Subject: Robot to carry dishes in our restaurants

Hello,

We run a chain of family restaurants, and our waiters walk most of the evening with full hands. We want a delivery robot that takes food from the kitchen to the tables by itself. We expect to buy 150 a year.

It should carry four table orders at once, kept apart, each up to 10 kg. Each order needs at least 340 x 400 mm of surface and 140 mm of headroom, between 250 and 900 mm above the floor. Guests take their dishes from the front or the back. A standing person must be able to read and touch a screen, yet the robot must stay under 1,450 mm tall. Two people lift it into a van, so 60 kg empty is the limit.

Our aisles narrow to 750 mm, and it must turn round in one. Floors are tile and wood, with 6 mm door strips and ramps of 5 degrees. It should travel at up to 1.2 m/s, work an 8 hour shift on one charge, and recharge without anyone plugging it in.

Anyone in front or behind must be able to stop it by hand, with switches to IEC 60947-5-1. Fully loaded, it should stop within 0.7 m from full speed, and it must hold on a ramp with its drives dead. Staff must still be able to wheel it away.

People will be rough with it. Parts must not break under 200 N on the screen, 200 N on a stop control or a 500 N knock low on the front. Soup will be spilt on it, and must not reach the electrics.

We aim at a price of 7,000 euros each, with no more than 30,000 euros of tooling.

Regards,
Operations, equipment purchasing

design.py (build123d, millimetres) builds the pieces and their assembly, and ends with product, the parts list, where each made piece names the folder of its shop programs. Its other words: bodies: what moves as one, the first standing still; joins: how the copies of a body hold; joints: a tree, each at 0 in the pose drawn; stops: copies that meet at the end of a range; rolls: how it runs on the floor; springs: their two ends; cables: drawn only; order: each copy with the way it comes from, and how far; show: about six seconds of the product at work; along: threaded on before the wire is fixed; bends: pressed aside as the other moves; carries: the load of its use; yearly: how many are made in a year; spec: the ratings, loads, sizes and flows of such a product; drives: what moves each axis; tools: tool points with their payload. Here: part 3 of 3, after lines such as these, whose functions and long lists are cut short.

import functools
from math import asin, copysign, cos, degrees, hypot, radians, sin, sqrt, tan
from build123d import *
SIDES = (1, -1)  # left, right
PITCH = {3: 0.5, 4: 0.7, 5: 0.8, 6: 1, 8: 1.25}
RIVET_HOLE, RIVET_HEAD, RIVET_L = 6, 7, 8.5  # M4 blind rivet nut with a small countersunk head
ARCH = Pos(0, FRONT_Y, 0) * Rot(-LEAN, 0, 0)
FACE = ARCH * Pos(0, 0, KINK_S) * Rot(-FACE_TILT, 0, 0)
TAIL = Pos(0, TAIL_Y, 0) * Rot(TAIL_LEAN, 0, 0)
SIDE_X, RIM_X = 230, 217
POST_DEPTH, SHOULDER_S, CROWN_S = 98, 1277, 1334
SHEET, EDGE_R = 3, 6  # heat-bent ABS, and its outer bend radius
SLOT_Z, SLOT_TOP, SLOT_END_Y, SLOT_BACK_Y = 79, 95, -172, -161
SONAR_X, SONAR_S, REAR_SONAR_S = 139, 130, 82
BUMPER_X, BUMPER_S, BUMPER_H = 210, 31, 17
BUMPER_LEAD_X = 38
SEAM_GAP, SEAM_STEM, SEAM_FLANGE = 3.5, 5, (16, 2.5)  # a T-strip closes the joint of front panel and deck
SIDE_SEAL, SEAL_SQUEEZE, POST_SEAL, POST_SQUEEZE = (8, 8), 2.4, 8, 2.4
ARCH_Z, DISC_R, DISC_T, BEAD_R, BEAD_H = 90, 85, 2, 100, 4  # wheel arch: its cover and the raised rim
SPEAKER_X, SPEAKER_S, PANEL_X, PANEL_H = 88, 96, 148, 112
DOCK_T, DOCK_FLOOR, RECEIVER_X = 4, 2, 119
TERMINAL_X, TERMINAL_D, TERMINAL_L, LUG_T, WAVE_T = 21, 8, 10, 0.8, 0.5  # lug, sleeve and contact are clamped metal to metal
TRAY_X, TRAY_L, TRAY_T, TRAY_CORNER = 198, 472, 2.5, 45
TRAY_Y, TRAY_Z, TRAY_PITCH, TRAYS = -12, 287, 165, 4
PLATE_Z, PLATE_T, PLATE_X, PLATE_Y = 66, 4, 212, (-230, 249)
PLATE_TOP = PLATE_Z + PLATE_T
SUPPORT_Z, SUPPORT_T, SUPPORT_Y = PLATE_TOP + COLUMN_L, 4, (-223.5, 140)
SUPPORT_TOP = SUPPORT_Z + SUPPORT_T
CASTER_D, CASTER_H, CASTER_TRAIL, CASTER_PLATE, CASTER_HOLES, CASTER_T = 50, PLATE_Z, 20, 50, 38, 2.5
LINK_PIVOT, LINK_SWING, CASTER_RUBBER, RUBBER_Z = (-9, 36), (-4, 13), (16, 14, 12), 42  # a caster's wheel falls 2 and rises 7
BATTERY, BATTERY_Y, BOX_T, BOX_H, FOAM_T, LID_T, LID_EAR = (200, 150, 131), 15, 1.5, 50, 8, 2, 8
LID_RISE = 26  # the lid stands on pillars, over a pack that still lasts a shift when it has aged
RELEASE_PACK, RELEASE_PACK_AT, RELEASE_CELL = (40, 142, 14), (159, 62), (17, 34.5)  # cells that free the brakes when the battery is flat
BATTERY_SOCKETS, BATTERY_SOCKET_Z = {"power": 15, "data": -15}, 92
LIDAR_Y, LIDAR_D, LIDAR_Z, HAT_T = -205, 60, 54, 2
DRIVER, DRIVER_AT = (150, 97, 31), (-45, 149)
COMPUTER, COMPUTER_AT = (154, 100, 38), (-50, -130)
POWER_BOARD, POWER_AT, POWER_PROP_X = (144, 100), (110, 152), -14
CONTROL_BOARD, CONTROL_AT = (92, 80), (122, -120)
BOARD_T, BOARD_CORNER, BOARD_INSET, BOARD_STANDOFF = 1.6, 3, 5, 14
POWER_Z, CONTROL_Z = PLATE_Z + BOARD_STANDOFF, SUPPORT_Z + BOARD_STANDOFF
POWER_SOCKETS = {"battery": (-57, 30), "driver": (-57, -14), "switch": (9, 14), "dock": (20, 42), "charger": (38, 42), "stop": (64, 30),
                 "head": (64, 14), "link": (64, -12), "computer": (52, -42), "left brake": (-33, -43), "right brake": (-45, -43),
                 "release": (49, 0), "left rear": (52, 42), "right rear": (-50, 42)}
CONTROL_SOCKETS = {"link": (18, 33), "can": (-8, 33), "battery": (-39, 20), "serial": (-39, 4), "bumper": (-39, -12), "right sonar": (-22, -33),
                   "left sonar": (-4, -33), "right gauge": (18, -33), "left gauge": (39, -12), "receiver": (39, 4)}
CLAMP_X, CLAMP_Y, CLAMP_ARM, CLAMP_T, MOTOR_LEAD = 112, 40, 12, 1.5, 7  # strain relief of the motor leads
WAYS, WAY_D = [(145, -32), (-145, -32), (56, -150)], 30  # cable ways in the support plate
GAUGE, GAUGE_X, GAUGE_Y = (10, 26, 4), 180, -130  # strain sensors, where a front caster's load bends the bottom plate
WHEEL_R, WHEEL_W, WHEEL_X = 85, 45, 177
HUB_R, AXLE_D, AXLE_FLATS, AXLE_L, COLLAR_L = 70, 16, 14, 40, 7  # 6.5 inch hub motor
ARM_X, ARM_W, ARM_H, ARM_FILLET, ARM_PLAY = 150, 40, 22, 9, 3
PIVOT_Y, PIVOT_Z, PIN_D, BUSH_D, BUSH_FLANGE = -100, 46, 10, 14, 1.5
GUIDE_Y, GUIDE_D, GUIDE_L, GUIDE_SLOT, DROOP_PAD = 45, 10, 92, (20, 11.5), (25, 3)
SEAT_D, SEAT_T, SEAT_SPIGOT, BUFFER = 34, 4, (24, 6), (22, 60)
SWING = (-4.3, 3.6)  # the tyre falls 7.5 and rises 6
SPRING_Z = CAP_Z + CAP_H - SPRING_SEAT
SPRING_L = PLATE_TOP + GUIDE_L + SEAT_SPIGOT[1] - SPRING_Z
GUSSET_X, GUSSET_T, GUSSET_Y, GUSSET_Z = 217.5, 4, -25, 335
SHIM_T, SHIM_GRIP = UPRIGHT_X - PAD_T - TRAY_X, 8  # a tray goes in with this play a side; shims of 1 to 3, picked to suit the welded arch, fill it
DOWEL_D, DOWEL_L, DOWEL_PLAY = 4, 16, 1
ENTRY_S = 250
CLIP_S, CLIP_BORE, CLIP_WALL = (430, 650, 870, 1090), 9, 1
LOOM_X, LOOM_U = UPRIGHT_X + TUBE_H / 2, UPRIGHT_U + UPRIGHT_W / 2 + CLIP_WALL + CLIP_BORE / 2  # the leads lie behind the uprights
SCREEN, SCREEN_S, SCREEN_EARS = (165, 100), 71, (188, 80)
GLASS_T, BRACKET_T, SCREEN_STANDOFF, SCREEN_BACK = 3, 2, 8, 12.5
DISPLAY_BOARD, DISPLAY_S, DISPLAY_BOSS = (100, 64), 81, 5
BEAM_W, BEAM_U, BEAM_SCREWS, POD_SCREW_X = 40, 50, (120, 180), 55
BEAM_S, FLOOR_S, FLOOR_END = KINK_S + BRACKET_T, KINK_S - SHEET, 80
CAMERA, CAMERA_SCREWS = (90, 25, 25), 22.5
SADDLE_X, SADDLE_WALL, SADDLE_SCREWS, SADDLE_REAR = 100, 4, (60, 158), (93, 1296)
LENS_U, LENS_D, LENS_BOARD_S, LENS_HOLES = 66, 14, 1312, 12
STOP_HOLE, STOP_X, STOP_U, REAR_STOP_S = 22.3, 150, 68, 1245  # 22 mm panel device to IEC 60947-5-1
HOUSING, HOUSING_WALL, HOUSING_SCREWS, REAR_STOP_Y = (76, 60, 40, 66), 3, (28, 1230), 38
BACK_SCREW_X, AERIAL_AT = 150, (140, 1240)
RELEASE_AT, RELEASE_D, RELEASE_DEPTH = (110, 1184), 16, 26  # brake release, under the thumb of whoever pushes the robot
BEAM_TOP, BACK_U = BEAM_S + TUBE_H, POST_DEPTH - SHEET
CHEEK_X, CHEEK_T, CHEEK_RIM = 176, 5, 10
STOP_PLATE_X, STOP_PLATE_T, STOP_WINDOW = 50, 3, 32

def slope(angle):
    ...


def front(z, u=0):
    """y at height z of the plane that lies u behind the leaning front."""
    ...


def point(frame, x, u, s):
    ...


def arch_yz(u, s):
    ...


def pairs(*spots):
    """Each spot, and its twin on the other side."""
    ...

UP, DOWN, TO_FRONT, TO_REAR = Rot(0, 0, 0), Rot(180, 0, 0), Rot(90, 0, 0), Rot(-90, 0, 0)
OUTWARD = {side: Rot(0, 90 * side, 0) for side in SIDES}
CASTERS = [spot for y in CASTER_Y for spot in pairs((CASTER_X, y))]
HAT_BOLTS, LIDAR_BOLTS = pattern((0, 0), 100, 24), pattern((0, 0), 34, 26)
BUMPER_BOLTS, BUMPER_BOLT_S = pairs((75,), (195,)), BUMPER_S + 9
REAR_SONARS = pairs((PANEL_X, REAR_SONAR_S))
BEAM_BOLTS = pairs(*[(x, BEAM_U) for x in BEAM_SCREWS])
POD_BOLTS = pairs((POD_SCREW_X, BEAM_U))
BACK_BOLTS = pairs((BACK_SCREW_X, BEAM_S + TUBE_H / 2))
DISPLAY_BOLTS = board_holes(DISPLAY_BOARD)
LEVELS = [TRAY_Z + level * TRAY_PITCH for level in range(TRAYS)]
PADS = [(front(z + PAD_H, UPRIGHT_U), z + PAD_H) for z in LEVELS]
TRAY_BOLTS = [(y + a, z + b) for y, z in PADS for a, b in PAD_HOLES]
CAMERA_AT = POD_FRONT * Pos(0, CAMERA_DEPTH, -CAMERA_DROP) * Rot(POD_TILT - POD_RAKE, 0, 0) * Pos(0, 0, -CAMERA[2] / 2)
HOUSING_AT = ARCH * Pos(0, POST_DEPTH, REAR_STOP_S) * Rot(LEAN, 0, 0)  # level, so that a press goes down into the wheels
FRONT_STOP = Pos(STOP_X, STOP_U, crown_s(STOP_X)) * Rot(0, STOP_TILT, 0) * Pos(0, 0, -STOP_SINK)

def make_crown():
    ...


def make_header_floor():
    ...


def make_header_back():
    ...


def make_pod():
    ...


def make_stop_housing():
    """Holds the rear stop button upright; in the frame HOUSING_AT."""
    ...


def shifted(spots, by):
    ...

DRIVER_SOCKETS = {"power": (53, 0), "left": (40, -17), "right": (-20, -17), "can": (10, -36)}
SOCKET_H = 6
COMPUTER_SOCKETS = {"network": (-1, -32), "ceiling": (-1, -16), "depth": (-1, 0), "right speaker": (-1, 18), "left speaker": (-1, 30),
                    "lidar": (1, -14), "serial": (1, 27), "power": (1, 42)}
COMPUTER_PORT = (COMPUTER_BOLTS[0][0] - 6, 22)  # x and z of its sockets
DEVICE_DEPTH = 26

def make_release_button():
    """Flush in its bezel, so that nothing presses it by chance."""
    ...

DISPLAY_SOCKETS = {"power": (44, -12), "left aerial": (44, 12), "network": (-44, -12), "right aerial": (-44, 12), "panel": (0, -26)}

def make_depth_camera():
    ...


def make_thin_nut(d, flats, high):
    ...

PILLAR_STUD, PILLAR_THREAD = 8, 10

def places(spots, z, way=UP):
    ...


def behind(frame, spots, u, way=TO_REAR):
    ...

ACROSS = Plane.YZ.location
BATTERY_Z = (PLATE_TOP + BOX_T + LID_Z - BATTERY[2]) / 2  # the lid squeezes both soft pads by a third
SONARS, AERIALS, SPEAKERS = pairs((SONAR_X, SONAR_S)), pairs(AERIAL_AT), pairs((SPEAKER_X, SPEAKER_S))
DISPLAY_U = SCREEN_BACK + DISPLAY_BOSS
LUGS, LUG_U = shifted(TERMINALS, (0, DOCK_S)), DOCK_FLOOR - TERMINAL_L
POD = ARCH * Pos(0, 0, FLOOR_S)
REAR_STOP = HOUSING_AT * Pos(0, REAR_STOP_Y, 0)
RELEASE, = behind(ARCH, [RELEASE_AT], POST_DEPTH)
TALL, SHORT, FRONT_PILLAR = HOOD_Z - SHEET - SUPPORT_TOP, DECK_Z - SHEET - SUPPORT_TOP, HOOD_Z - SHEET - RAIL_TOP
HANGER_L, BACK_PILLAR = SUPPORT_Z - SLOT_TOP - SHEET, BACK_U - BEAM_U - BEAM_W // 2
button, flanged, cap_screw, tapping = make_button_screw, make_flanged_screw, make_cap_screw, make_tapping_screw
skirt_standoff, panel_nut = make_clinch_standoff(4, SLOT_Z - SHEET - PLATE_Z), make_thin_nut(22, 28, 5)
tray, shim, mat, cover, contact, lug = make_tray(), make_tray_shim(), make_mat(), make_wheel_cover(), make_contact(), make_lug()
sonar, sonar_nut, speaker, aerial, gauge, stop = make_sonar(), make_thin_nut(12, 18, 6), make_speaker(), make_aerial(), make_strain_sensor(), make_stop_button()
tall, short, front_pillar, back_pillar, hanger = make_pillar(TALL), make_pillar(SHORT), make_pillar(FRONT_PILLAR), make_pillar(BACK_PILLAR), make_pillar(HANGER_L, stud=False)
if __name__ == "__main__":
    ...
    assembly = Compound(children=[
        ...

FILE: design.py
        *[ARCH * Pos(i * LENS_HOLES, LENS_U + i * LENS_HOLES, LENS_BOARD_S - BOARD_T) * DOWN * tapping(2.2, 6.5) for i in SIDES],  # Lens screw
        ARCH * make_crown(),  # Crown-1
        ARCH * FRONT_STOP * stop,  # Stop button-1
        ARCH * FRONT_STOP * Pos(0, 0, -STOP_PLATE_T) * DOWN * panel_nut,  # Panel nut-2
        POD * make_header_floor(),  # Header floor-1
        *[ARCH * at * flanged(16) for at in places(BEAM_BOLTS, FLOOR_S, DOWN)],  # Floor screw
        POD * make_pod(),  # Sensor pod-1
        POD * CAMERA_AT * make_depth_camera(),  # Depth camera-1
        *[POD * CAMERA_AT * at * button(3, 8) for at in places(pairs((CAMERA_SCREWS, 5)), -4, DOWN)],  # Camera screw
        *[POD * at * button(4, 16) for at in places(POD_BOLTS, -4, DOWN)],  # Pod screw
        *[at * back_pillar for at in behind(ARCH, BACK_BOLTS, BEAM_U + BEAM_W / 2)],  # Back pillar
        ARCH * make_header_back(),  # Header back-1
        RELEASE * make_release_button(),  # Release button-1
        RELEASE * Pos(0, 0, -SHEET) * DOWN * make_thin_nut(RELEASE_D, 19, 3),  # Release nut-1
        HOUSING_AT * make_stop_housing(),  # Stop housing-1
        REAR_STOP * stop,  # Stop button-2
        REAR_STOP * Pos(0, 0, -HOUSING_WALL) * DOWN * panel_nut,  # Panel nut-3
        *[at * button(4, 12) for at in behind(ARCH, pairs(HOUSING_SCREWS), POST_DEPTH + 4)],  # Housing screw
        *[at * aerial for at in behind(ARCH, AERIALS, BACK_U, TO_FRONT)],  # Aerial
        *[at * flanged(8) for at in behind(ARCH, BACK_BOLTS, POST_DEPTH)],  # Back screw
        *[at * tapping(3.5, 16) for at in behind(ARCH, pairs(SADDLE_REAR), POST_DEPTH)],  # Back top screw

        *[Pos(0, TRAY_Y, z) * tray for z in LEVELS],  # Tray
        *[ACROSS * Pos(y, z, x) * shim for x in (TRAY_X, -TRAY_X - SHIM_T) for y, z in PADS],  # Tray shim
        *[Pos(side * (TRAY_X - TRAY_T), y, z) * OUTWARD[-side] * button(5, 12) for side in SIDES for y, z in TRAY_BOLTS],  # Tray screw
        *[Pos(0, TRAY_Y, z + TRAY_T) * mat for z in LEVELS],  # Mat
    ])


# ---------------------------------------------------------------- pieces

WHITE, BLACK, POWDER, ZINC, STEEL = "#f1efef plastic", "#101012 plastic", "#18181a paint", "zinc steel", "mild steel S235"
GREY = "dark grey paint"


def made(material, finish, *names):
    return {name: {"folder": name.lower().replace(" ", "_"), "material": material, "finish": finish} for name in names}


def standard(size, *names, **more):
    return {name: {"bought": size, **more} for name in names}


def unit(name, finish, material, grams, *threads):
    return {"bought": name, "finish": finish, "material": material, "grams": grams, **({"threads": list(threads)} if threads else {})}


def thread(d, start, end, at=(0, 0), male=False, pitch=None):
    return {"male": male, "d": d, "pitch": pitch or PITCH[d], "from": [*at, start], "to": [*at, end]}


def pillar(length):
    return unit(f"hexagon spacer M4 x {length:g}, male-female", ZINC, "steel", round(0.33 * length), thread(4, length, length - PILLAR_THREAD), thread(4, 0, -PILLAR_STUD, male=True))


def cover_screw(length, finish):
    return unit(f"flanged button head screw M4 x {length} with a dry nylon patch, ISO 7380-2", finish, "steel", round(0.7 + 0.08 * length, 1), thread(4, 0, -length, male=True))


MOTOR = "6.5 inch hub servo motor 24 V 150 W, direct drive, 4096-count encoder, Hall sensors, spring-applied brake 5 N m (24 V 5 W, opens from 20 V)"
CASTER = f"shock-absorbing swivel plate caster, 50 mm crowned polyurethane wheel, {CASTER_H} mm high, 50 kg, damping rubber spring 30 N/mm, 9 mm travel"
PIECES = {
    **made("ABS", WHITE, "Left shell", "Right shell", "Crown", "Front sill", "Front skirt", "Rear shell", "Shell boss", "Shell block"),
    **made("ABS", BLACK, "Left liner", "Right liner", "Front panel", "Deck", "Header floor", "Header back"),
    **made("acrylic", BLACK, "Header face", "Wheel cover"),
    **made("PA12", BLACK, "Sensor pod", "Crown saddle", "Dock insulator", "Stop housing"),
    **made("aluminium 5052-H32", POWDER, "Tray"),
    **made("aluminium 5052-H32", "aluminium", "Tray shim"),
    **made("silicone", "#a8201e plastic", "Mat"),
    **made(STEEL, GREY, "Left rail", "Right rail", "Foot beam", "Left upright", "Right upright", "Head beam", "Gusset", "Tray pad", "Header cheek", "Stop plate", "Stop tab"),
    **made(STEEL, ZINC, "Bottom plate", "Support plate", "Pivot bracket"),
    **made("steel DC01", ZINC, "Battery box", "Battery lid", "Lidar bracket", "Screen bracket"),
    **made("free-cutting steel 11SMnPb30", ZINC, "Column", "Spring guide"),
    **made("stainless steel 303", "stainless steel", "Pivot pin"),
    **made("aluminium 6061-T6", "aluminium", "Arm", "Axle cap", "Spring seat"),
    **made("spring steel", "blackened steel", "Spring"),
    **made("foam", "dark grey foam", "Battery pad"),
    **made("copper", "nickel", "Dock contact"),
    **made("FR4", "green", "Power board", "Control board"),
    "Motor stator": unit(MOTOR, "steel", "steel", 1500),
    "Motor bearing": unit(MOTOR, "steel", "steel", 40),
    "Motor brake": unit(MOTOR, "steel", "steel", 280),
    "Motor rotor": unit(MOTOR, "#202022 paint", "aluminium", 1150),
    "Tyre": unit(MOTOR, "#4a4a4c rubber", "polyurethane", 400),
    "Caster plate": unit(CASTER, ZINC, "steel", 65),
    "Caster fork": unit(CASTER, ZINC, "steel", 60),
    "Caster rubber": unit(CASTER, "black rubber", "rubber", 3),
    "Caster link": unit(CASTER, ZINC, "steel", 30),
    "Caster wheel": unit(CASTER, "dark grey plastic", "polyurethane", 32),
    "Arm bush": unit("flanged sintered bronze bush 10 x 14 x 10", "bronze", "sintered bronze", 8),
    "Bump stop": unit("hollow rubber spring 10 x {} x {}, 80 Shore A, 50 N/mm".format(*BUFFER), "black rubber", "rubber", 22),
    "Droop stop": unit("rubber washer 10 x {} x {}".format(*DROOP_PAD), "black rubber", "rubber", 1.5),
    "Battery": unit("LiFePO4 battery pack 25.6 V 25 Ah with 40 A protection board (BMS), thermistor, charge counter and carrying handle", "#2457a6 plastic", "PVC", 6250),
    "Release battery": unit("self-adhesive holder with eight CR123A lithium cells in series, 24 V 1.5 Ah", BLACK, "PA6", 170),
    "Motor driver": unit("two-channel hub servo driver 24 V, 2 x 15 A (30 A peak), CAN", "#26262a paint", "aluminium", 450),
    "Navigation computer": unit("fanless navigation computer 12 V 15 W with audio amplifier", "#55585c paint", "aluminium", 650),
    "Display computer": unit("Android single-board computer 12 V 5 W with Wi-Fi and heat sink", "#1c5c38 plastic", "FR4", 70),
    "Touch screen": unit("7 inch touch screen 1024 x 600, 3 W", "#bfe6f5 plastic", "glass", 270,
                         *[thread(3, -DISPLAY_U, 6 - DISPLAY_U, spot) for spot in shifted(DISPLAY_BOLTS, (0, DISPLAY_S - SCREEN_S))]),
    "Lidar": unit("scanning lidar 5 V 2 W, 12 m", BLACK, "PC", 140, *[thread(3, 0, 6, spot) for spot in LIDAR_BOLTS]),
    "Depth camera": unit("stereo depth camera, USB 5 V 2 W", "#202024 paint", "aluminium", 72, *[thread(3, 0, 6, spot) for spot in pairs((CAMERA_SCREWS, 5))]),
    "Ceiling camera": unit("infrared board camera, 120 degrees, USB 5 V 1 W", BLACK, "FR4", 15),
    "Ultrasonic sensor": unit("ultrasonic range sensor M12, 5 V", BLACK, "PBT", 10, thread(12, 0, -18, male=True, pitch=1)),
    "Dock receiver": unit("infrared homing sensor M12 with a left and a right cell, 3.3 V", BLACK, "PBT", 8, thread(12, 0, -18, male=True, pitch=1)),
    "Bumper": unit("safety contact edge 420 mm on aluminium rail, with 8k2 end resistor", "black rubber", "aluminium", 130, *[thread(4, 0, 7, (x, BUMPER_BOLT_S - BUMPER_S)) for x, in BUMPER_BOLTS]),
    "Strain sensor": unit("bonded strain bridge sensor with amplifier, 3.3 V", BLACK, "epoxy", 4),
    "Stop button": unit("emergency stop switch 22 mm, twist release, two normally closed contacts, 24 V 3 A", "#c81e1e plastic", "PA6", 30, thread(22, 0, -14, male=True, pitch=1)),
    "Main switch": unit("rocker switch 22 mm, on-off, 32 V DC 5 A", BLACK, "PA6", 20, thread(22, 0, -14, male=True, pitch=1)),
    "Release button": unit(f"momentary push button {RELEASE_D} mm, flush, two changeover contacts, 36 V DC 2 A", BLACK, "PA6", 12, thread(RELEASE_D, 0, -14, male=True, pitch=1)),
    "Release nut": unit(f"panel nut M{RELEASE_D} x 1", BLACK, "PA6", 0.5, thread(RELEASE_D, 0, 3, pitch=1)),

    "Panel nut": unit("panel nut M22 x 1", BLACK, "PA6", 2, thread(22, 0, 5, pitch=1)),
    "Charge socket": unit("charging socket GX16, 3 pins, 29 V 5 A", "nickel", "brass", 14, thread(16, 0, -16, male=True, pitch=1)),
    "Speaker": unit("speaker 40 mm 4 ohm 3 W with adhesive foam ring", BLACK, "steel", 28),
    "Aerial": unit("self-adhesive Wi-Fi antenna 2.4 GHz", BLACK, "FR4", 1),
    "Contact lug": unit("ring terminal M4", "tin", "copper", 0.7),
    "Contact sleeve": unit(f"brass spacer sleeve 4.3 x {TERMINAL_D} x {TERMINAL_L}, nickel plated", "nickel", "brass", 3),
    "Seam seal": unit(f"self-adhesive T-strip of closed-cell EPDM sponge, {SEAM_FLANGE[0]} wide", "black foam", "foam", 5),
    **{f"{hand} post seal": unit(f"self-adhesive closed-cell EPDM sponge strip {POST_SEAL} x {POST_SEAL}, with a smooth skin", "black foam", "foam", 3) for hand in ("Left", "Right")},
    "Side seal": unit("self-adhesive closed-cell foam tape {} x {}".format(*SIDE_SEAL), "black foam", "foam", 3),
    "Lead clamp": unit(f"nylon P-clip for a {MOTOR_LEAD} mm cable", BLACK, "PA6", 0.8),
    **{name: unit("blind rivet nut M4, knurled, small countersunk head", ZINC, "steel", 1, thread(4, -3, -RIVET_L)) for name in ("Foot beam nut", "Head beam nut", "Back pillar nut")},
    "Plate grommet": unit(f"cable grommet for a {WAY_D} mm hole", "black rubber", "rubber", 3),
    "Cable clip": unit(f"self-adhesive nylon cable clip, {CLIP_BORE} mm", BLACK, "PA6", 0.5),
    "Front pillar": pillar(FRONT_PILLAR), "Tall pillar": pillar(TALL), "Short pillar": pillar(SHORT), "Back pillar": pillar(BACK_PILLAR), "Lid pillar": pillar(LID_RISE),
    "Sill hanger": unit(f"hexagon spacer M4 x {HANGER_L}, female-female", ZINC, "steel", 26, thread(4, 0, PILLAR_THREAD), thread(4, HANGER_L, HANGER_L - PILLAR_THREAD)),
    # No liquid thread locker comes near plastic. Screws that clamp it have a dry patch, and M4 is tightened to 0.5 N m: 12 MPa under a flanged head.
    **{name: cover_screw(length, ZINC) for name, length in (("Skirt screw", 8), ("Sill screw", 8), ("Rear screw", 8), ("Contact screw", 10))},
    **{name: cover_screw(length, "blackened steel") for name, length in (("Deck screw", 8), ("Back screw", 8), ("Floor screw", 16))},
    # Screws that clamp only metal are fitted with medium-strength thread locker.
    **standard("CLINCH M5", "Caster nut"),
    **standard("CLINCH M6", "Pivot bracket nut", "Foot nut"),
    **standard(f"STANDOFF M3x{BOARD_STANDOFF}", "Power standoff", "Control standoff"),
    **standard(f"STANDOFF M3x{SCREEN_STANDOFF}", "Screen standoff"),
    **standard(f"STANDOFF M4x{SLOT_Z - SHEET - PLATE_Z}", "Skirt standoff"),
    **standard("ISO4035 M12x1", "Sensor nut", "Receiver nut"),
    **standard("ISO4035 M16x1", "Socket nut"),
    **standard("DIN6799 8", "Pin clip"),
    **standard("DIN137 M4", "Lug washer"),
    **standard(f"ISO2338 {DOWEL_D}x{DOWEL_L}", "Tray dowel"),
    **standard("ISO7380 M3x6", "Lidar screw", "Power board screw", "Control board screw", "Screen screw", "Display screw"),
    **standard("ISO7380 M3x8", "Camera screw"),
    **standard("ISO7380 M3x10", "Saddle screw"),
    **standard("ISO7380 M4x6", "Box screw", "Driver screw", "Computer screw", "Lidar bracket screw", "Lead clamp screw"),
    **standard("ISO7380 M4x10", "Bumper screw", "Hanger screw", "Lid screw"),
    **standard("ISO7380 M4x12", "Housing screw", finish="blackened steel"),
    **standard("ISO7380 M4x16", "Lug screw"),
    **standard("ISO7380 M4x16", "Pod screw", finish="blackened steel"),
    **standard("ISO7380 M5x12", "Tray screw", finish="blackened steel"),
    **standard("ISO7380 M5x10", "Caster screw"),
    **standard("ISO7380 M6x12", "Pivot bracket screw"),
    **standard("ISO7380 M6x16", "Guide screw"),
    **standard("ISO7380 M6x25", "Seat screw"),
    **standard("ISO7380 M8x16", "Column foot screw", "Column head screw"),
    **standard("ISO4762 M6x10", "Foot screw"),
    **standard("ISO4762 M6x35", "Axle screw"),
    **standard("TAPPING 2.2x6.5", "Lens screw"),
    **standard("TAPPING 3.5x16", "Block screw"),
    **standard("TAPPING 3.5x16", "Liner screw", "Back top screw", finish="blackened steel"),
}


# ---------------------------------------------------------------- harness

def lead(d, finish, *corners, start="frame"):
    """A cable through corners, each rounded to three and a half diameters where there is room; start carries its first bend."""
    spots = [Vector(corner) for corner in corners]
    runs = [b - a for a, b in zip(spots, spots[1:])]
    through = [(spots[0], runs[0])]
    for spot, into, out in zip(spots[1:], runs, runs[1:]):
        back = min(3.5 * d * slope(into.get_angle(out) / 2), into.length / 2 if len(through) > 1 else into.length - 0.5, out.length / 2 if out is not runs[-1] else out.length - 0.5)
        through += [(spot - into.normalized() * back, into), (spot + out.normalized() * back, out)]
    through.append((spots[-1], runs[-1]))
    through = [b for a, b in zip([None] + through, through) if a is None or (b[0] - a[0]).length > 0.2]
    return {"d": d, "finish": finish, "through": [[start if k < 3 else "frame", [round(v, 2) for v in spot], [round(v, 4) for v in way.normalized()]] for k, (spot, way) in enumerate(through)]}


def plug(centre, socket, z, rise):
    """The two corners of a lead that leaves a socket upward."""
    x, y = centre[0] + socket[0], centre[1] + socket[1]
    return [(x, y, z), (x, y, rise)]


def power_plug(name, rise):
    return plug(POWER_AT, POWER_SOCKETS[name], POWER_Z + BOARD_T + SOCKET_H, rise)


def control_plug(name, rise):
    return plug(CONTROL_AT, CONTROL_SOCKETS[name], CONTROL_Z + BOARD_T + SOCKET_H, rise)[::-1]


def driver_plug(name, rise):
    return plug(DRIVER_AT, DRIVER_SOCKETS[name], PLATE_TOP + DRIVER[2] + SOCKET_H, rise)


def computer_plug(name, out=25):
    side, y = COMPUTER_SOCKETS[name]
    return [(COMPUTER_AT[0] + side * (COMPUTER_PORT[0] + reach), COMPUTER_AT[1] + y, SUPPORT_TOP + COMPUTER_PORT[1]) for reach in (1.5, out)]


def display_plug(name, out=18):
    x, s = DISPLAY_SOCKETS[name]
    return [point(FACE, x, DISPLAY_U + BOARD_T + 8 + reach, DISPLAY_S + s) for reach in (out, 0)]


def riser(way, dx, dy, low, high):
    """Up through one of the support plate's grommets."""
    return [(WAYS[way][0] + dx, WAYS[way][1] + dy, z) for z in (low, high)]


def lane(name, z, dx, dy, high):
    """From the power board forward beside the battery, and up into the front bay."""
    start = power_plug(name, z)
    return [*start, (LANE_X, start[0][1], z), (LANE_X, 10, z), *riser(0, dx, dy, z, high)]


def post(side, turn, top, off=2.35):
    """Out to an upright, up inside its gusset and through the clips behind it, and in through the cheek; turn and off are the lead's place in the bundle."""
    dx, u = off * cos(radians(turn)), LOOM_U + off * sin(radians(turn))
    x, low = LOOM_X + dx, GUSSET_X - 7 + dx
    return [point(ARCH, side * a, b, c) for a, b, c in ((low, u, ENTRY_S - 3 * dx), (low, u, CLIP_S[0] - 65), (x, u, CLIP_S[0] - 25), (x, u, top), (CHEEK_X - 10, STOP_U, top))]


def stop_lead(x):
    """From inside the header to a terminal of the rear stop button."""
    return [point(REAR_STOP, x, y, 5 - DEVICE_DEPTH) for y in (-REAR_STOP_Y - 30, -9)]


def release_lead(side):
    """From inside the header to the terminals on one side of the brake release."""
    return [point(ARCH, RELEASE_AT[0] + side * reach, POST_DEPTH - RELEASE_DEPTH + 5, RELEASE_AT[1]) for reach in (28, RELEASE_D / 2 - 1)]


def battery_plug(name, out):
    return [(BATTERY_SOCKETS[name], BATTERY_Y + BATTERY[1] / 2 + reach, BATTERY_PLUG_Z) for reach in (-6, out)]


def brake_lead(name, z):
    """The brake's pair leaves the motor's lead at the driver's plug."""
    return lead(3, "orange rubber", *[(x + 6, y, h) for x, y, h in driver_plug(name, z)], *power_plug(f"{name} brake", z)[::-1])


def motor_lead(side, name):
    x, z = side * CLAMP_X, SUPPORT_Z - CLAMP_T - MOTOR_LEAD / 2
    end = driver_plug(name, z)[::-1]
    return lead(MOTOR_LEAD, "black rubber", (side * (WHEEL_X - AXLE_L), 0, WHEEL_R), (x, 0, WHEEL_R), (x, -12, z), (x, end[0][1], z), *end, start=f"{name} arm")


def dock_lead(k, finish, z, dx):
    (x, s), (end, top) = LUGS[k], power_plug("dock", z)
    turn = point(TAIL, x + 30, LUG_U - 1.5, s)
    return lead(2.5, finish, point(TAIL, x + 11, LUG_U - 1.5, s), turn, (turn.X + 20, top[1], z), (top[0] + dx, *top[1:]), (end[0] + dx, *end[1:]))


def speaker_lead(side, name, z, x, dx):
    port = computer_plug(name, 22 - dx)[::-1]
    return lead(3, "grey rubber", point(TAIL, side * SPEAKER_X, -SHEET - 14, SPEAKER_S), (side * SPEAKER_X, 202, 93), (side * SPEAKER_X, 202, z), (x, 202, z), (x, 10, z), *riser(1, dx, 0, z, port[0][2]), *port)


def sonar_lead(side, name, dx, dy, high):
    return lead(3, "grey rubber", point(ARCH, side * SONAR_X, 18, SONAR_S), point(ARCH, side * SONAR_X, 45, SONAR_S), *riser(2, dx, dy, 140, high), *control_plug(name, high))


def gauge_lead(side, name, dx, dy, high):
    x, z = side * GAUGE_X, 105
    return lead(3, "grey rubber", (x, GAUGE_Y, PLATE_TOP + GAUGE[2]), (x, GAUGE_Y, z), (WAYS[2][0] + dx + side * 25, GAUGE_Y, z), *riser(2, dx, dy, z, high), *control_plug(name, high))


LANE_X = 126
BATTERY_PLUG_Z = BATTERY_Z + BATTERY_SOCKET_Z
SWITCH_PLUG = [point(TAIL, -PANEL_X, -depth, PANEL_H) for depth in (62, DEVICE_DEPTH)]
RECEIVER_PLUG = [point(TAIL, RECEIVER_X, -depth, PANEL_H) for depth in (18, 32)]
REAR_PLUGS = [[point(TAIL, x, -depth, s) for depth in (18, 32)] for x, s in REAR_SONARS]
BUMPER_LEAD = [point(ARCH, BUMPER_LEAD_X, 6, BUMPER_S + BUMPER_H),
               *[(BUMPER_LEAD_X, y, z) for y, z in ((front(PLATE_TOP + 3, 6), PLATE_TOP + 3), (-143, PLATE_TOP + 3), (-143, 110))]]
ENTRY_Z = arch_yz(LOOM_U, ENTRY_S)[1]

# Rails; no two sockets with different jobs take the same plug
#   25.6 V, 30 A: battery (40 A protection) > power board J1 > fuse F1 30 A
#   25.6 V, 24 A peak: relays K1 and K2 in series > J3 > motor driver > one lead to each hub motor (three phases, Hall sensors, encoder, brake)
#   25.6 V, 2.5 A: fuse F3 5 A > main switch on J2 > the three converters and the stop circuit
#   12 V, 3 A: converter U1 > J8 > navigation computer, which feeds lidar, both cameras (5 V, 1 A) and both speakers; 2.3 A at most
#   12 V, 2 A: converter U2 > J7 > display computer and touch screen, up the left post
#   5 V, 2 A: converter U3 > J9 > control board, with 3.3 V for its controller, inertial unit, strain sensors and dock receiver
#   29 V, 5 A in: charge socket on J4 and dock contacts on J5, each behind a diode, > fuse F2 > battery. The charger's plug grounds its third
#     pin, which holds K1 off.
# Stop circuit, six cores from J6. Each stop button has two normally closed contacts, in series with the other button's:
#   first contacts > coils of K1 and K2 > Q1, Q2;  second contacts > both brakes (J10, J11; 0.44 A) > Q3. The control board holds Q1 to Q3 on.
#   Either button, the bumper, a lost signal or a lost supply cuts both drives, and the brakes close within 30 ms on their zener clamp. They give
#   10 N m against the 6.7 that a 5 degree ramp asks, and the driver is set to brake no harder. Loaded, the robot stops in 0.6 m from 1.2 m/s on
#   the level. The inertial unit lowers the speed limit with the slope, to 0.6 m/s on 5 degrees, where it stops in 0.45 m; the strain
#   sensors, which feel the front casters' load, lower it likewise when the load lies far forward, and keep the robot off ramps then.
#   The computers stay on, and the drives stay off until they are reset on the screen.
#   K1 closes first and charges the driver through R6, 47 ohm; the rise of that voltage, read back, shows a welded contact in either relay.
#   The bumper is a last touch: lidar, depth camera and ultrasonic sensors do the slowing.
# Brake release, to wheel the robot away, on or off: while the button is held, one contact feeds the stop buttons' second contacts from F3
#   in place of the main switch, and the other bridges Q3. When the battery is flat, the release battery on J12 feeds the same core; it and F3
#   each have a diode there, so that neither feeds the other. Letting go, or either stop button, closes the brakes. The robot won't set off
#   if the control board reads the brakes as free while Q3 is off.
# Signals: control board > driver by CAN, > navigation computer and battery (charge, current, temperature) by serial lines; bumper, dock receiver,
#   ultrasonic and strain sensors > control board, the two rear ultrasonic ones through the power board and its link. Network and camera leads run up the right post; all post leads are laid into their clips, plugs
#   and all, before liners and shells go on.
# Each lead is drawn as one round cable from socket to socket, without its plugs and the ties that bundle the loom
CABLES = [
    lead(7, "red rubber", *battery_plug("power", 25), *power_plug("battery", BATTERY_PLUG_Z)[::-1]),
    lead(3, "grey rubber", *battery_plug("data", 14), (15, 104, 153), (LANE_X, 104, 153), (LANE_X, 10, 153), *riser(0, -8, 0, 153, 222), *control_plug("battery", 222)),
    lead(5, "red rubber", *power_plug("switch", 178), (-PANEL_X, SWITCH_PLUG[0].Y, 178), *SWITCH_PLUG),
    lead(7, "red rubber", *power_plug("driver", 135), *driver_plug("power", 135)[::-1]),
    motor_lead(1, "left"),
    motor_lead(-1, "right"),
    brake_lead("left", 127),
    brake_lead("right", 119),
    lead(5, "red rubber", point(TAIL, PANEL_X, -16, PANEL_H), *power_plug("charger", 108)[::-1]),
    dock_lead(0, "red rubber", 119, 2),
    dock_lead(1, "black rubber", 113, -2),
    lead(3, "red rubber", (RELEASE_PACK_AT[0], RELEASE_PACK_AT[1] + RELEASE_PACK[1] / 2, 194), *power_plug("release", 194)[::-1]),
    lead(3, "grey rubber", *REAR_PLUGS[0], (PANEL_X, REAR_PLUGS[0][1].Y, 100), *power_plug("left rear", 100)[::-1]),
    lead(3, "grey rubber", *REAR_PLUGS[1], *[(44, REAR_PLUGS[1][1].Y, z) for z in (REAR_PLUGS[1][1].Z, 100)], *power_plug("right rear", 100)[::-1]),
    lead(3, "grey rubber", *RECEIVER_PLUG, (RECEIVER_X, RECEIVER_PLUG[1].Y, 165), (LANE_X, 150, 165), (LANE_X, 10, 165), *riser(0, 0, 8, 165, 250), *control_plug("receiver", 250)),
    lead(5, "yellow rubber", *lane("stop", 147, 6.5, 4.5, ENTRY_Z - 6), (196, -36, ENTRY_Z - 6), *post(1, 0, 1212, 2), *release_lead(1)),
    lead(4, "yellow rubber", *release_lead(-1)[::-1], point(ARCH, 60, STOP_U, 1215), *stop_lead(4)),
    lead(4, "yellow rubber", *stop_lead(-4)[::-1], point(ARCH, -4, STOP_U, 1252), *[point(ARCH * FRONT_STOP, 0, 0, -depth) for depth in (50, DEVICE_DEPTH)]),
    lead(4, "red rubber", *lane("head", 141, 8, -2, ENTRY_Z + 6), (186, -78, ENTRY_Z + 6), *post(1, 180, 1200, 2.5), *display_plug("power")),
    lead(4, "red rubber", *lane("computer", 135, -5, -6, 209), (WAYS[0][0] - 5, -74, 209), *computer_plug("power")[::-1]),
    lead(6, "black rubber", *lane("link", 128, 2, -7, 228), *control_plug("link", 228)),
    lead(4, "grey rubber", *driver_plug("can", 159), (LANE_X, DRIVER_AT[1] + DRIVER_SOCKETS["can"][1], 159), (LANE_X, 10, 159), *riser(0, -5, 5.5, 159, 238), *control_plug("can", 238)),
    lead(4, "grey rubber", *computer_plug("serial"), (60, COMPUTER_AT[1] + COMPUTER_SOCKETS["serial"][1], 228), *control_plug("serial", 228)),
    lead(4, "black rubber", (0, LIDAR_Y + LIDAR_D / 2, LIDAR_Z + 6), (0, -146, LIDAR_Z + 6), (0, -146, 125), *riser(2, -6, 4, 155, 209), computer_plug("lidar")[0]),
    lead(3, "black rubber", *BUMPER_LEAD, *riser(2, 2, 7, 145, 236), *control_plug("bumper", 236)),
    sonar_lead(1, "left sonar", 6, -2, 228),
    sonar_lead(-1, "right sonar", -1, -7, 220),
    gauge_lead(1, "left gauge", 8, 5, 243),
    gauge_lead(-1, "right gauge", 0, 0, 248),
    speaker_lead(1, "left speaker", 170, -121, 5),
    speaker_lead(-1, "right speaker", 164, -127, -5),
    lead(4, "blue rubber", *computer_plug("network"), *post(-1, 210, 1190), *display_plug("network")),
    lead(4, "black rubber", *computer_plug("ceiling"), *post(-1, 330, 1240), *[point(ARCH, -10, LENS_U, s) for s in (1262, LENS_BOARD_S - BOARD_T - 5)]),
    lead(4, "black rubber", *computer_plug("depth"), *post(-1, 90, 1202), point(ARCH, -90, FLOOR_END - 4.5, 1189), point(ARCH, 0, FLOOR_END - 4.5, 1189), point(POD, 0, FLOOR_END - 4.5, -15), point(POD * CAMERA_AT, 0, CAMERA[1] / 2, 5)),
    lead(1, "orange plastic", point(FACE, 0, SCREEN_BACK, 42), point(FACE, 0, DISPLAY_U + BOARD_T + 14, 42), *display_plug("panel", 6)),
    *[lead(1.5, "grey rubber", *[point(ARCH, side * (AERIAL_AT[0] - run), BACK_U - 1, AERIAL_AT[1]) for run in (22, 35)], *display_plug(f"{name} aerial")) for side, name in zip(SIDES, ("left", "right"))],
]


# ---------------------------------------------------------------- assembly

def some(name, *numbers):
    return [f"{name}-{number}" for number in numbers]


def every(name, count=1):
    return some(name, *range(1, count + 1))


def put(copies, way, travel):
    return {"put": copies, "from": [round(v, 6) for v in way], "travel": travel}


def group(name, first, *steps):
    return {"group": name, "steps": [{"put": first}, *steps]}


def axis(frame, way=(0, 0, 1)):
    return point(frame, *way) - frame.position


ABOVE, BELOW, FORE, AFT = Vector(0, 0, 1), Vector(0, 0, -1), Vector(0, -1, 0), Vector(0, 1, 0)
UP_POST, BEHIND_POST, BEHIND_FACE, BEHIND_TAIL = axis(ARCH), axis(ARCH, AFT), axis(FACE, AFT), axis(TAIL, AFT)
HANDS = [(1, "left", Vector(1, 0, 0)), (2, "right", Vector(-1, 0, 0))]


def own(name, n, count):
    """The copies of a piece on side n, where each side has count of them."""
    return some(name, *range((n - 1) * count + 1, n * count + 1))


def caster(n):
    return put([f"Caster {part}-{n}" for part in ("plate", "fork", "rubber", "link", "wheel")], BELOW, 45)


def drive_steps(n, hand, out):
    motor = [f"Motor stator-{n}", *own("Motor bearing", n, 2), f"Motor brake-{n}", f"Motor rotor-{n}", f"Tyre-{n}"]
    return [group(f"{hand} arm", [f"Arm-{n}"], put([f"Arm bush-{2 * n - 1}"], (1, 0, 0), 15), put([f"Arm bush-{2 * n}"], (-1, 0, 0), 15)),
            put([f"@{hand} arm"], BELOW, 60), put([f"Pivot pin-{n}"], -out, 60), put([f"Pin clip-{n}"], BELOW, 25),
            put(motor, ABOVE, 170), put([f"Axle cap-{n}"], ABOVE, 90), put(own("Axle screw", n, 2), ABOVE, 40)]


def shell_steps(n, hand, out):
    shell, liner, seal = (f"{hand.title()} {name}-1" for name in ("shell", "liner", "post seal"))
    return [group(f"{hand} liner", [liner], put([seal], -out, 15)),
            {"put": [f"@{hand} liner"], "path": [list(-out * 30), list(FORE * 320)]},
            group(f"{hand} side", [shell], put(own("Shell boss", n, 3) + own("Shell block", n, 2), -out, 20), put([f"Wheel cover-{n}"], out, 10)),
            put([f"@{hand} side"], out, 50), put(own("Liner screw", n, 3), -out, 20)]


ORDER = [
    {"put": ["Bottom plate-1"]},
    put(every("Caster nut", 16) + every("Pivot bracket nut", 4), ABOVE, 10),
    put(every("Power standoff", 6) + every("Skirt standoff", 4), BELOW, 20),
    put(["Bumper-1"], -BEHIND_POST, 20), put(every("Bumper screw", 4), BEHIND_POST, 15),
    *[caster(n) for n in range(1, 5)], put(every("Caster screw", 16), BELOW, 70),
    group("lidar", ["Lidar bracket-1"], put(["Lidar-1"], ABOVE, 20), put(every("Lidar screw", 4), BELOW, 10)),
    put(["@lidar"], BELOW, 70), put(every("Lidar bracket screw", 4), BELOW, 20),
    put(every("Pivot bracket", 2), BELOW, 20), put(every("Spring guide", 2), ABOVE, 20), put(every("Pivot bracket screw", 4) + every("Guide screw", 2), BELOW, 45),
    put(every("Droop stop", 2), ABOVE, 100),
    *[step for hand in HANDS for step in drive_steps(*hand)],
    put(every("Bump stop", 2), ABOVE, 60), put(every("Spring", 2), ABOVE, 70), put(every("Spring seat", 2), ABOVE, 15), put(every("Seat screw", 2), ABOVE, 25),
    put(["Battery box-1", "Motor driver-1", "Power board-1", "Front skirt-1"], ABOVE, 110),
    put(every("Box screw", 4) + every("Driver screw", 4) + every("Power board screw", 6) + every("Skirt screw", 4), ABOVE, 60),
    put(["Battery pad-1", *every("Strain sensor", 2)], ABOVE, 60),
    put(every("Column", 4), ABOVE, 110), put(every("Column foot screw", 4), BELOW, 20),
    group("support", ["Support plate-1"], put(every("Foot nut", 8) + every("Control standoff", 4), BELOW, 20), put(every("Plate grommet", 3), ABOVE, 10),
          put(every("Lead clamp", 2), BELOW, 10), put(every("Lead clamp screw", 2), BELOW, 12)),
    put(["@support"], ABOVE, 20), put(every("Column head screw", 4), ABOVE, 20),
    group("sill", ["Front sill-1"], put(every("Ultrasonic sensor", 2), -BEHIND_POST, 25), put(every("Sensor nut", 2), BEHIND_POST, 20),
          put(every("Sill hanger", 2), ABOVE, 20), put(every("Sill screw", 2), BELOW, 12)),
    put(["@sill"], FORE, 110), put(every("Hanger screw", 2), ABOVE, 12),
    put(["Navigation computer-1", "Control board-1"], ABOVE, 20), put(every("Computer screw", 4) + every("Control board screw", 4), ABOVE, 45),
    group("arch", ["Left rail-1"], put(["Foot beam-1"], (-1, 0, 0), 20), put(["Right rail-1"], (-1, 0, 0), 20),
          put(["Left upright-1", "Right upright-1"], ABOVE, 20), put(["Head beam-1"], UP_POST, 40), put(every("Gusset", 2), AFT + ABOVE, 20),
          *[put(own("Tray pad", n, TRAYS), -out, 20) for n, _, out in HANDS], put([*every("Header cheek", 2), "Stop plate-1"], UP_POST, 20), put(["Stop tab-1"], (-1, 0, 0), 20),
          put(every("Foot beam nut", 2), ABOVE, 15), put(every("Head beam nut", 6), -UP_POST, 15), put(every("Back pillar nut", 2), BEHIND_POST, 15),
          *[put(own("Tray dowel", n, 2 * TRAYS), -out, 12) for n, _, out in HANDS]),
    put(["@arch"], ABOVE, 60), put(every("Foot screw", 8), ABOVE, 35),
    put(every("Cable clip", 2 * len(CLIP_S)), BEHIND_POST, 12),
    put(every("Lid pillar", 4), ABOVE, 12), put(["Release battery-1"], ABOVE, 20),
    put(["Battery-1"], ABOVE, 115),
    group("lid", ["Battery lid-1"], put(["Battery pad-2"], BELOW, 10)), put(["@lid"], ABOVE, 20), put(every("Lid screw", 4), ABOVE, 12),
    group("rear", ["Rear shell-1"], put(["Main switch-1", "Charge socket-1", "Dock receiver-1", "Dock insulator-1", *some("Ultrasonic sensor", 3, 4)], BEHIND_TAIL, 35), put(every("Dock contact", 2), BEHIND_TAIL, 10),
          put(["Panel nut-1", "Socket nut-1", "Receiver nut-1", *some("Sensor nut", 3, 4), *every("Speaker", 2), *every("Contact screw", 4), *every("Contact sleeve", 2)], -BEHIND_TAIL, 35),
          *[put(every(name, 2), -BEHIND_TAIL, 20) for name in ("Contact lug", "Lug washer", "Lug screw")]),
    put(["@rear"], AFT, 45), put(every("Rear screw", 4), BEHIND_TAIL, 12),
    *[step for hand in HANDS for step in shell_steps(*hand)],
    put(every("Block screw", 4), BELOW, 20),
    # Front panel and deck go on after liners and shells, and come off without them.
    put(every("Front pillar", 2) + every("Tall pillar", 4) + every("Short pillar", 2), ABOVE, 12),
    group("front", ["Front panel-1"], put(["Seam seal-1"], ABOVE + AFT, 10)), put(["@front"], FORE, 200),
    group("deck", ["Deck-1"], put(every("Side seal", 2), BELOW + FORE / 2, 20)), put(["@deck"], AFT, 320), put(every("Deck screw", 6), ABOVE, 12),
    group("crown", ["Crown saddle-1"], put(["Ceiling camera-1"], -UP_POST, 60), put(every("Lens screw", 2), -UP_POST, 35), put(["Crown-1"], UP_POST, 60)),
    group("head", ["Screen bracket-1"], put(every("Screen standoff", 6), -BEHIND_FACE, 12), put(["Touch screen-1"], BEHIND_FACE, 20), put(every("Screen screw", 4), BEHIND_FACE, 10),
          put(["Display computer-1"], BEHIND_FACE, 10), put(every("Display screw", 4), BEHIND_FACE, 15), put(["Header face-1"], -BEHIND_FACE, 15)),
    put(["@head"], -BEHIND_POST, 110), put(["Header floor-1"], -BEHIND_POST, 90), put(every("Floor screw", 4), -UP_POST, 20),
    put(["@crown"], axis(FACE), 70), put(every("Saddle screw", 2), BEHIND_FACE, 15),
    put(["Stop button-1"], axis(ARCH * FRONT_STOP), 30), put(["Panel nut-2"], -axis(ARCH * FRONT_STOP), 30),
    group("pod", ["Sensor pod-1"], put(["Depth camera-1"], UP_POST, 45), put(every("Camera screw", 2), -axis(POD * CAMERA_AT), 55)),
    put(["@pod"], -UP_POST, 20), put(every("Pod screw", 2), -UP_POST, 85),
    put(every("Back pillar", 2), BEHIND_POST, 35),
    group("back", ["Header back-1"], put(every("Aerial", 2), -BEHIND_POST, 10), put(["Release button-1"], BEHIND_POST, 30), put(["Release nut-1"], -BEHIND_POST, 30)),
    put(["@back"], BEHIND_POST, 35), put(every("Back screw", 2) + every("Back top screw", 2), BEHIND_POST, 20),
    group("rear stop", ["Stop housing-1"], put(["Stop button-2"], ABOVE, 30), {"put": ["Panel nut-3"], "path": [list(BELOW * 24), list(FORE * 70)]}),
    put(["@rear stop"], BEHIND_POST, 20), put(every("Housing screw", 2), BEHIND_POST, 75),
    put(every("Tray", TRAYS), AFT, 480), put(every("Tray shim", 2 * TRAYS), AFT, 70),
    *[put(own("Tray screw", n, 4 * TRAYS), -out, 12) for n, _, out in HANDS],
    {"put": every("Mat", TRAYS), "path": [list(ABOVE * 15), list(AFT * 480)]},
]


def joined(kind, copies, *to):
    return [[copy, other, kind] for copy in copies for other in to]


JOINS = [
    *joined("press", every("Caster nut", 16) + every("Pivot bracket nut", 4) + every("Power standoff", 6) + every("Skirt standoff", 4), "Bottom plate-1"),
    *joined("press", every("Foot nut", 8) + every("Control standoff", 4), "Support plate-1"),
    *joined("press", every("Screen standoff", 6), "Screen bracket-1"),
    *joined("crimp", every("Foot beam nut", 2), "Foot beam-1"),  # rivet nuts are upset behind the wall by their setting tool
    *joined("crimp", every("Head beam nut", 6) + every("Back pillar nut", 2), "Head beam-1"),
    *joined("weld", [*every("Header cheek", 2), "Stop plate-1"], "Head beam-1"),
    *joined("weld", ["Stop tab-1"], "Header cheek-1"),
    *joined("glue", ["Header face-1"], "Screen bracket-1"),  # elastic tape, drawn without its thickness
    *joined("glue", ["Crown-1"], "Crown saddle-1"),
    *joined("glue", every("Speaker", 2), "Rear shell-1"),
    *joined("glue", every("Aerial", 2), "Header back-1"),
    *joined("glue", ["Seam seal-1"], "Front panel-1"),
    *joined("glue", every("Side seal", 2), "Deck-1"),
    *[[f"Caster rubber-{n}", f"Caster fork-{n}", "glue"] for n in range(1, 5)],  # bonded by the caster's maker
    *joined("glue", every("Strain sensor", 2), "Bottom plate-1"),
    *joined("glue", ["Release battery-1"], "Support plate-1"),
    *joined("glue", ["Battery pad-1"], "Battery box-1"),
    *joined("glue", ["Battery pad-2"], "Battery lid-1"),
    *[[f"Mat-{n}", f"Tray-{n}", "rests"] for n in range(1, TRAYS + 1)],
    *[join for n, hand, _ in HANDS for upright, rail in [(f"{hand.title()} upright-1", f"{hand.title()} rail-1")] for join in (
        *joined("weld", [upright, "Foot beam-1", f"Gusset-{n}"], rail),  # MIG fillets, in a jig
        *joined("weld", ["Head beam-1", f"Gusset-{n}", *own("Tray pad", n, TRAYS)], upright),
        *joined("glue", [f"{hand.title()} post seal-1"], f"{hand.title()} liner-1"),
        *joined("glue", own("Cable clip", n, len(CLIP_S)), upright),
        *[[dowel, pad, "press"] for k, dowel in enumerate(own("Tray dowel", n, 2 * TRAYS)) for pad in [own("Tray pad", n, TRAYS)[k // 2]]],
        *joined("glue", [f"Wheel cover-{n}", *own("Shell boss", n, 3), *own("Shell block", n, 2)], f"{hand.title()} shell-1"),  # in a jig that holds the shell by its rim
        *joined("press", [f"Bump stop-{n}", f"Droop stop-{n}"], f"Spring guide-{n}"),
        *joined("press", own("Arm bush", n, 2), f"Arm-{n}"))],
]

BODIES, JOINTS = {"frame": ["Bottom plate-1"]}, []
for n, hand, out in HANDS:
    BODIES[f"{hand} arm"] = [f"Arm-{n}", *own("Arm bush", n, 2), f"Axle cap-{n}", *own("Axle screw", n, 2), f"Motor stator-{n}", *own("Motor bearing", n, 2),
                             f"Motor brake-{n}"]
    BODIES[f"{hand} wheel"] = [f"Motor rotor-{n}", f"Tyre-{n}"]
    JOINTS += [{"name": f"{hand} suspension", "type": "hinge", "on": "frame", "moves": f"{hand} arm", "at": [out.X * ARM_X, PIVOT_Y, PIVOT_Z], "axis": [1, 0, 0], "range": list(SWING)},  # the tyre falls only into a dip
               {"name": f"{hand} wheel", "type": "hinge", "on": f"{hand} arm", "moves": f"{hand} wheel", "at": [out.X * (WHEEL_X + WHEEL_W / 2), 0, WHEEL_R], "axis": [1, 0, 0]}]
for n, (x, y) in enumerate(CASTERS, 1):
    BODIES.update({f"caster fork {n}": [f"Caster fork-{n}", f"Caster rubber-{n}"], f"caster link {n}": [f"Caster link-{n}"], f"caster wheel {n}": [f"Caster wheel-{n}"]})
    JOINTS += [{"name": f"swivel {n}", "type": "hinge", "on": "frame", "moves": f"caster fork {n}", "at": [x, y, CASTER_H - 6], "axis": [0, 0, 1]},
               {"name": f"caster spring {n}", "type": "hinge", "on": f"caster fork {n}", "moves": f"caster link {n}", "at": [x, y + LINK_PIVOT[0], LINK_PIVOT[1]], "axis": [1, 0, 0],
                "range": list(LINK_SWING), "holds_by": [f"Caster rubber-{n}", f"Caster link-{n}"]},
               {"name": f"caster {n}", "type": "hinge", "on": f"caster link {n}", "moves": f"caster wheel {n}", "at": [x, y + CASTER_TRAIL, CASTER_D / 2], "axis": [1, 0, 0]}]

product = {
    "name": "Restaurant delivery robot",
    "yearly": 150,
    "pieces": PIECES,
    "bodies": BODIES,
    "joins": JOINS,
    "joints": JOINTS,
    "stops": [{"joint": f"{hand} suspension", "at": at, "between": [f"Axle cap-{n}", f"{stop}-{n}"]} for n, hand, _ in HANDS for at, stop in zip(SWING, ("Droop stop", "Bump stop"))],
    "bends": [[f"Caster rubber-{n}", f"Caster link-{n}"] for n in range(1, 5)] + [[f"Bump stop-{n}", f"Axle cap-{n}"] for n, _, _ in HANDS],
    "springs": [{"copy": f"Spring-{n}", "from": [f"{hand} arm", [out.X * ARM_X, GUIDE_Y, SPRING_Z]], "to": ["frame", [out.X * ARM_X, GUIDE_Y, SPRING_Z + SPRING_L]]} for n, hand, out in HANDS],
    "drives": [{"joint": f"{hand} wheel", "by": [f"Motor stator-{n}", f"Motor rotor-{n}"], "rated": 5, "peak": 13, "speed": 810, "brake": True} for n, hand, _ in HANDS],
    "rolls": {"along": [0, -1, 0], "wheels": [[f"{hand} wheel", f"Tyre-{n}"] for n, hand, _ in HANDS] + [[f"caster {n}", f"Caster wheel-{n}"] for n in range(1, 5)]},
    "tools": [{"on": f"Tray-{n}", "at": [0, TRAY_Y, z + TRAY_T], "payload_kg": 10} for n, z in enumerate(LEVELS, 1)],
    "carries": [{"on": [f"Tray-{n}"], "newtons": 98} for n in range(1, TRAYS + 1)],
    "cables": CABLES,
    "order": ORDER,
    "show": [{"light": True, "seconds": 0.5},
             {"move": {"roll": 1200}, "seconds": 2.5},
             {"light": True, "seconds": 1},
             {"move": {f"swivel {n}": 180 for n in range(1, 5)}, "seconds": 1},
             {"move": {"roll": 1000}, "seconds": 1.2}],
    "spec": {"size": [2 * (SIDE_X + BEAD_H + DISC_T), 529, 1303], "grams": 52000, "volts": 25.6, "watts": 56, "run_hours": 8,
             "loads": [{"on": copy, "newtons": newtons, "way": [round(v, 6) for v in way]} for copy, newtons, way in (
                 ("Stop button-1", 200, -axis(ARCH * FRONT_STOP)), ("Stop button-2", 200, BELOW), ("Header face-1", 200, BEHIND_FACE), ("Bumper-1", 500, BEHIND_POST))]},
}
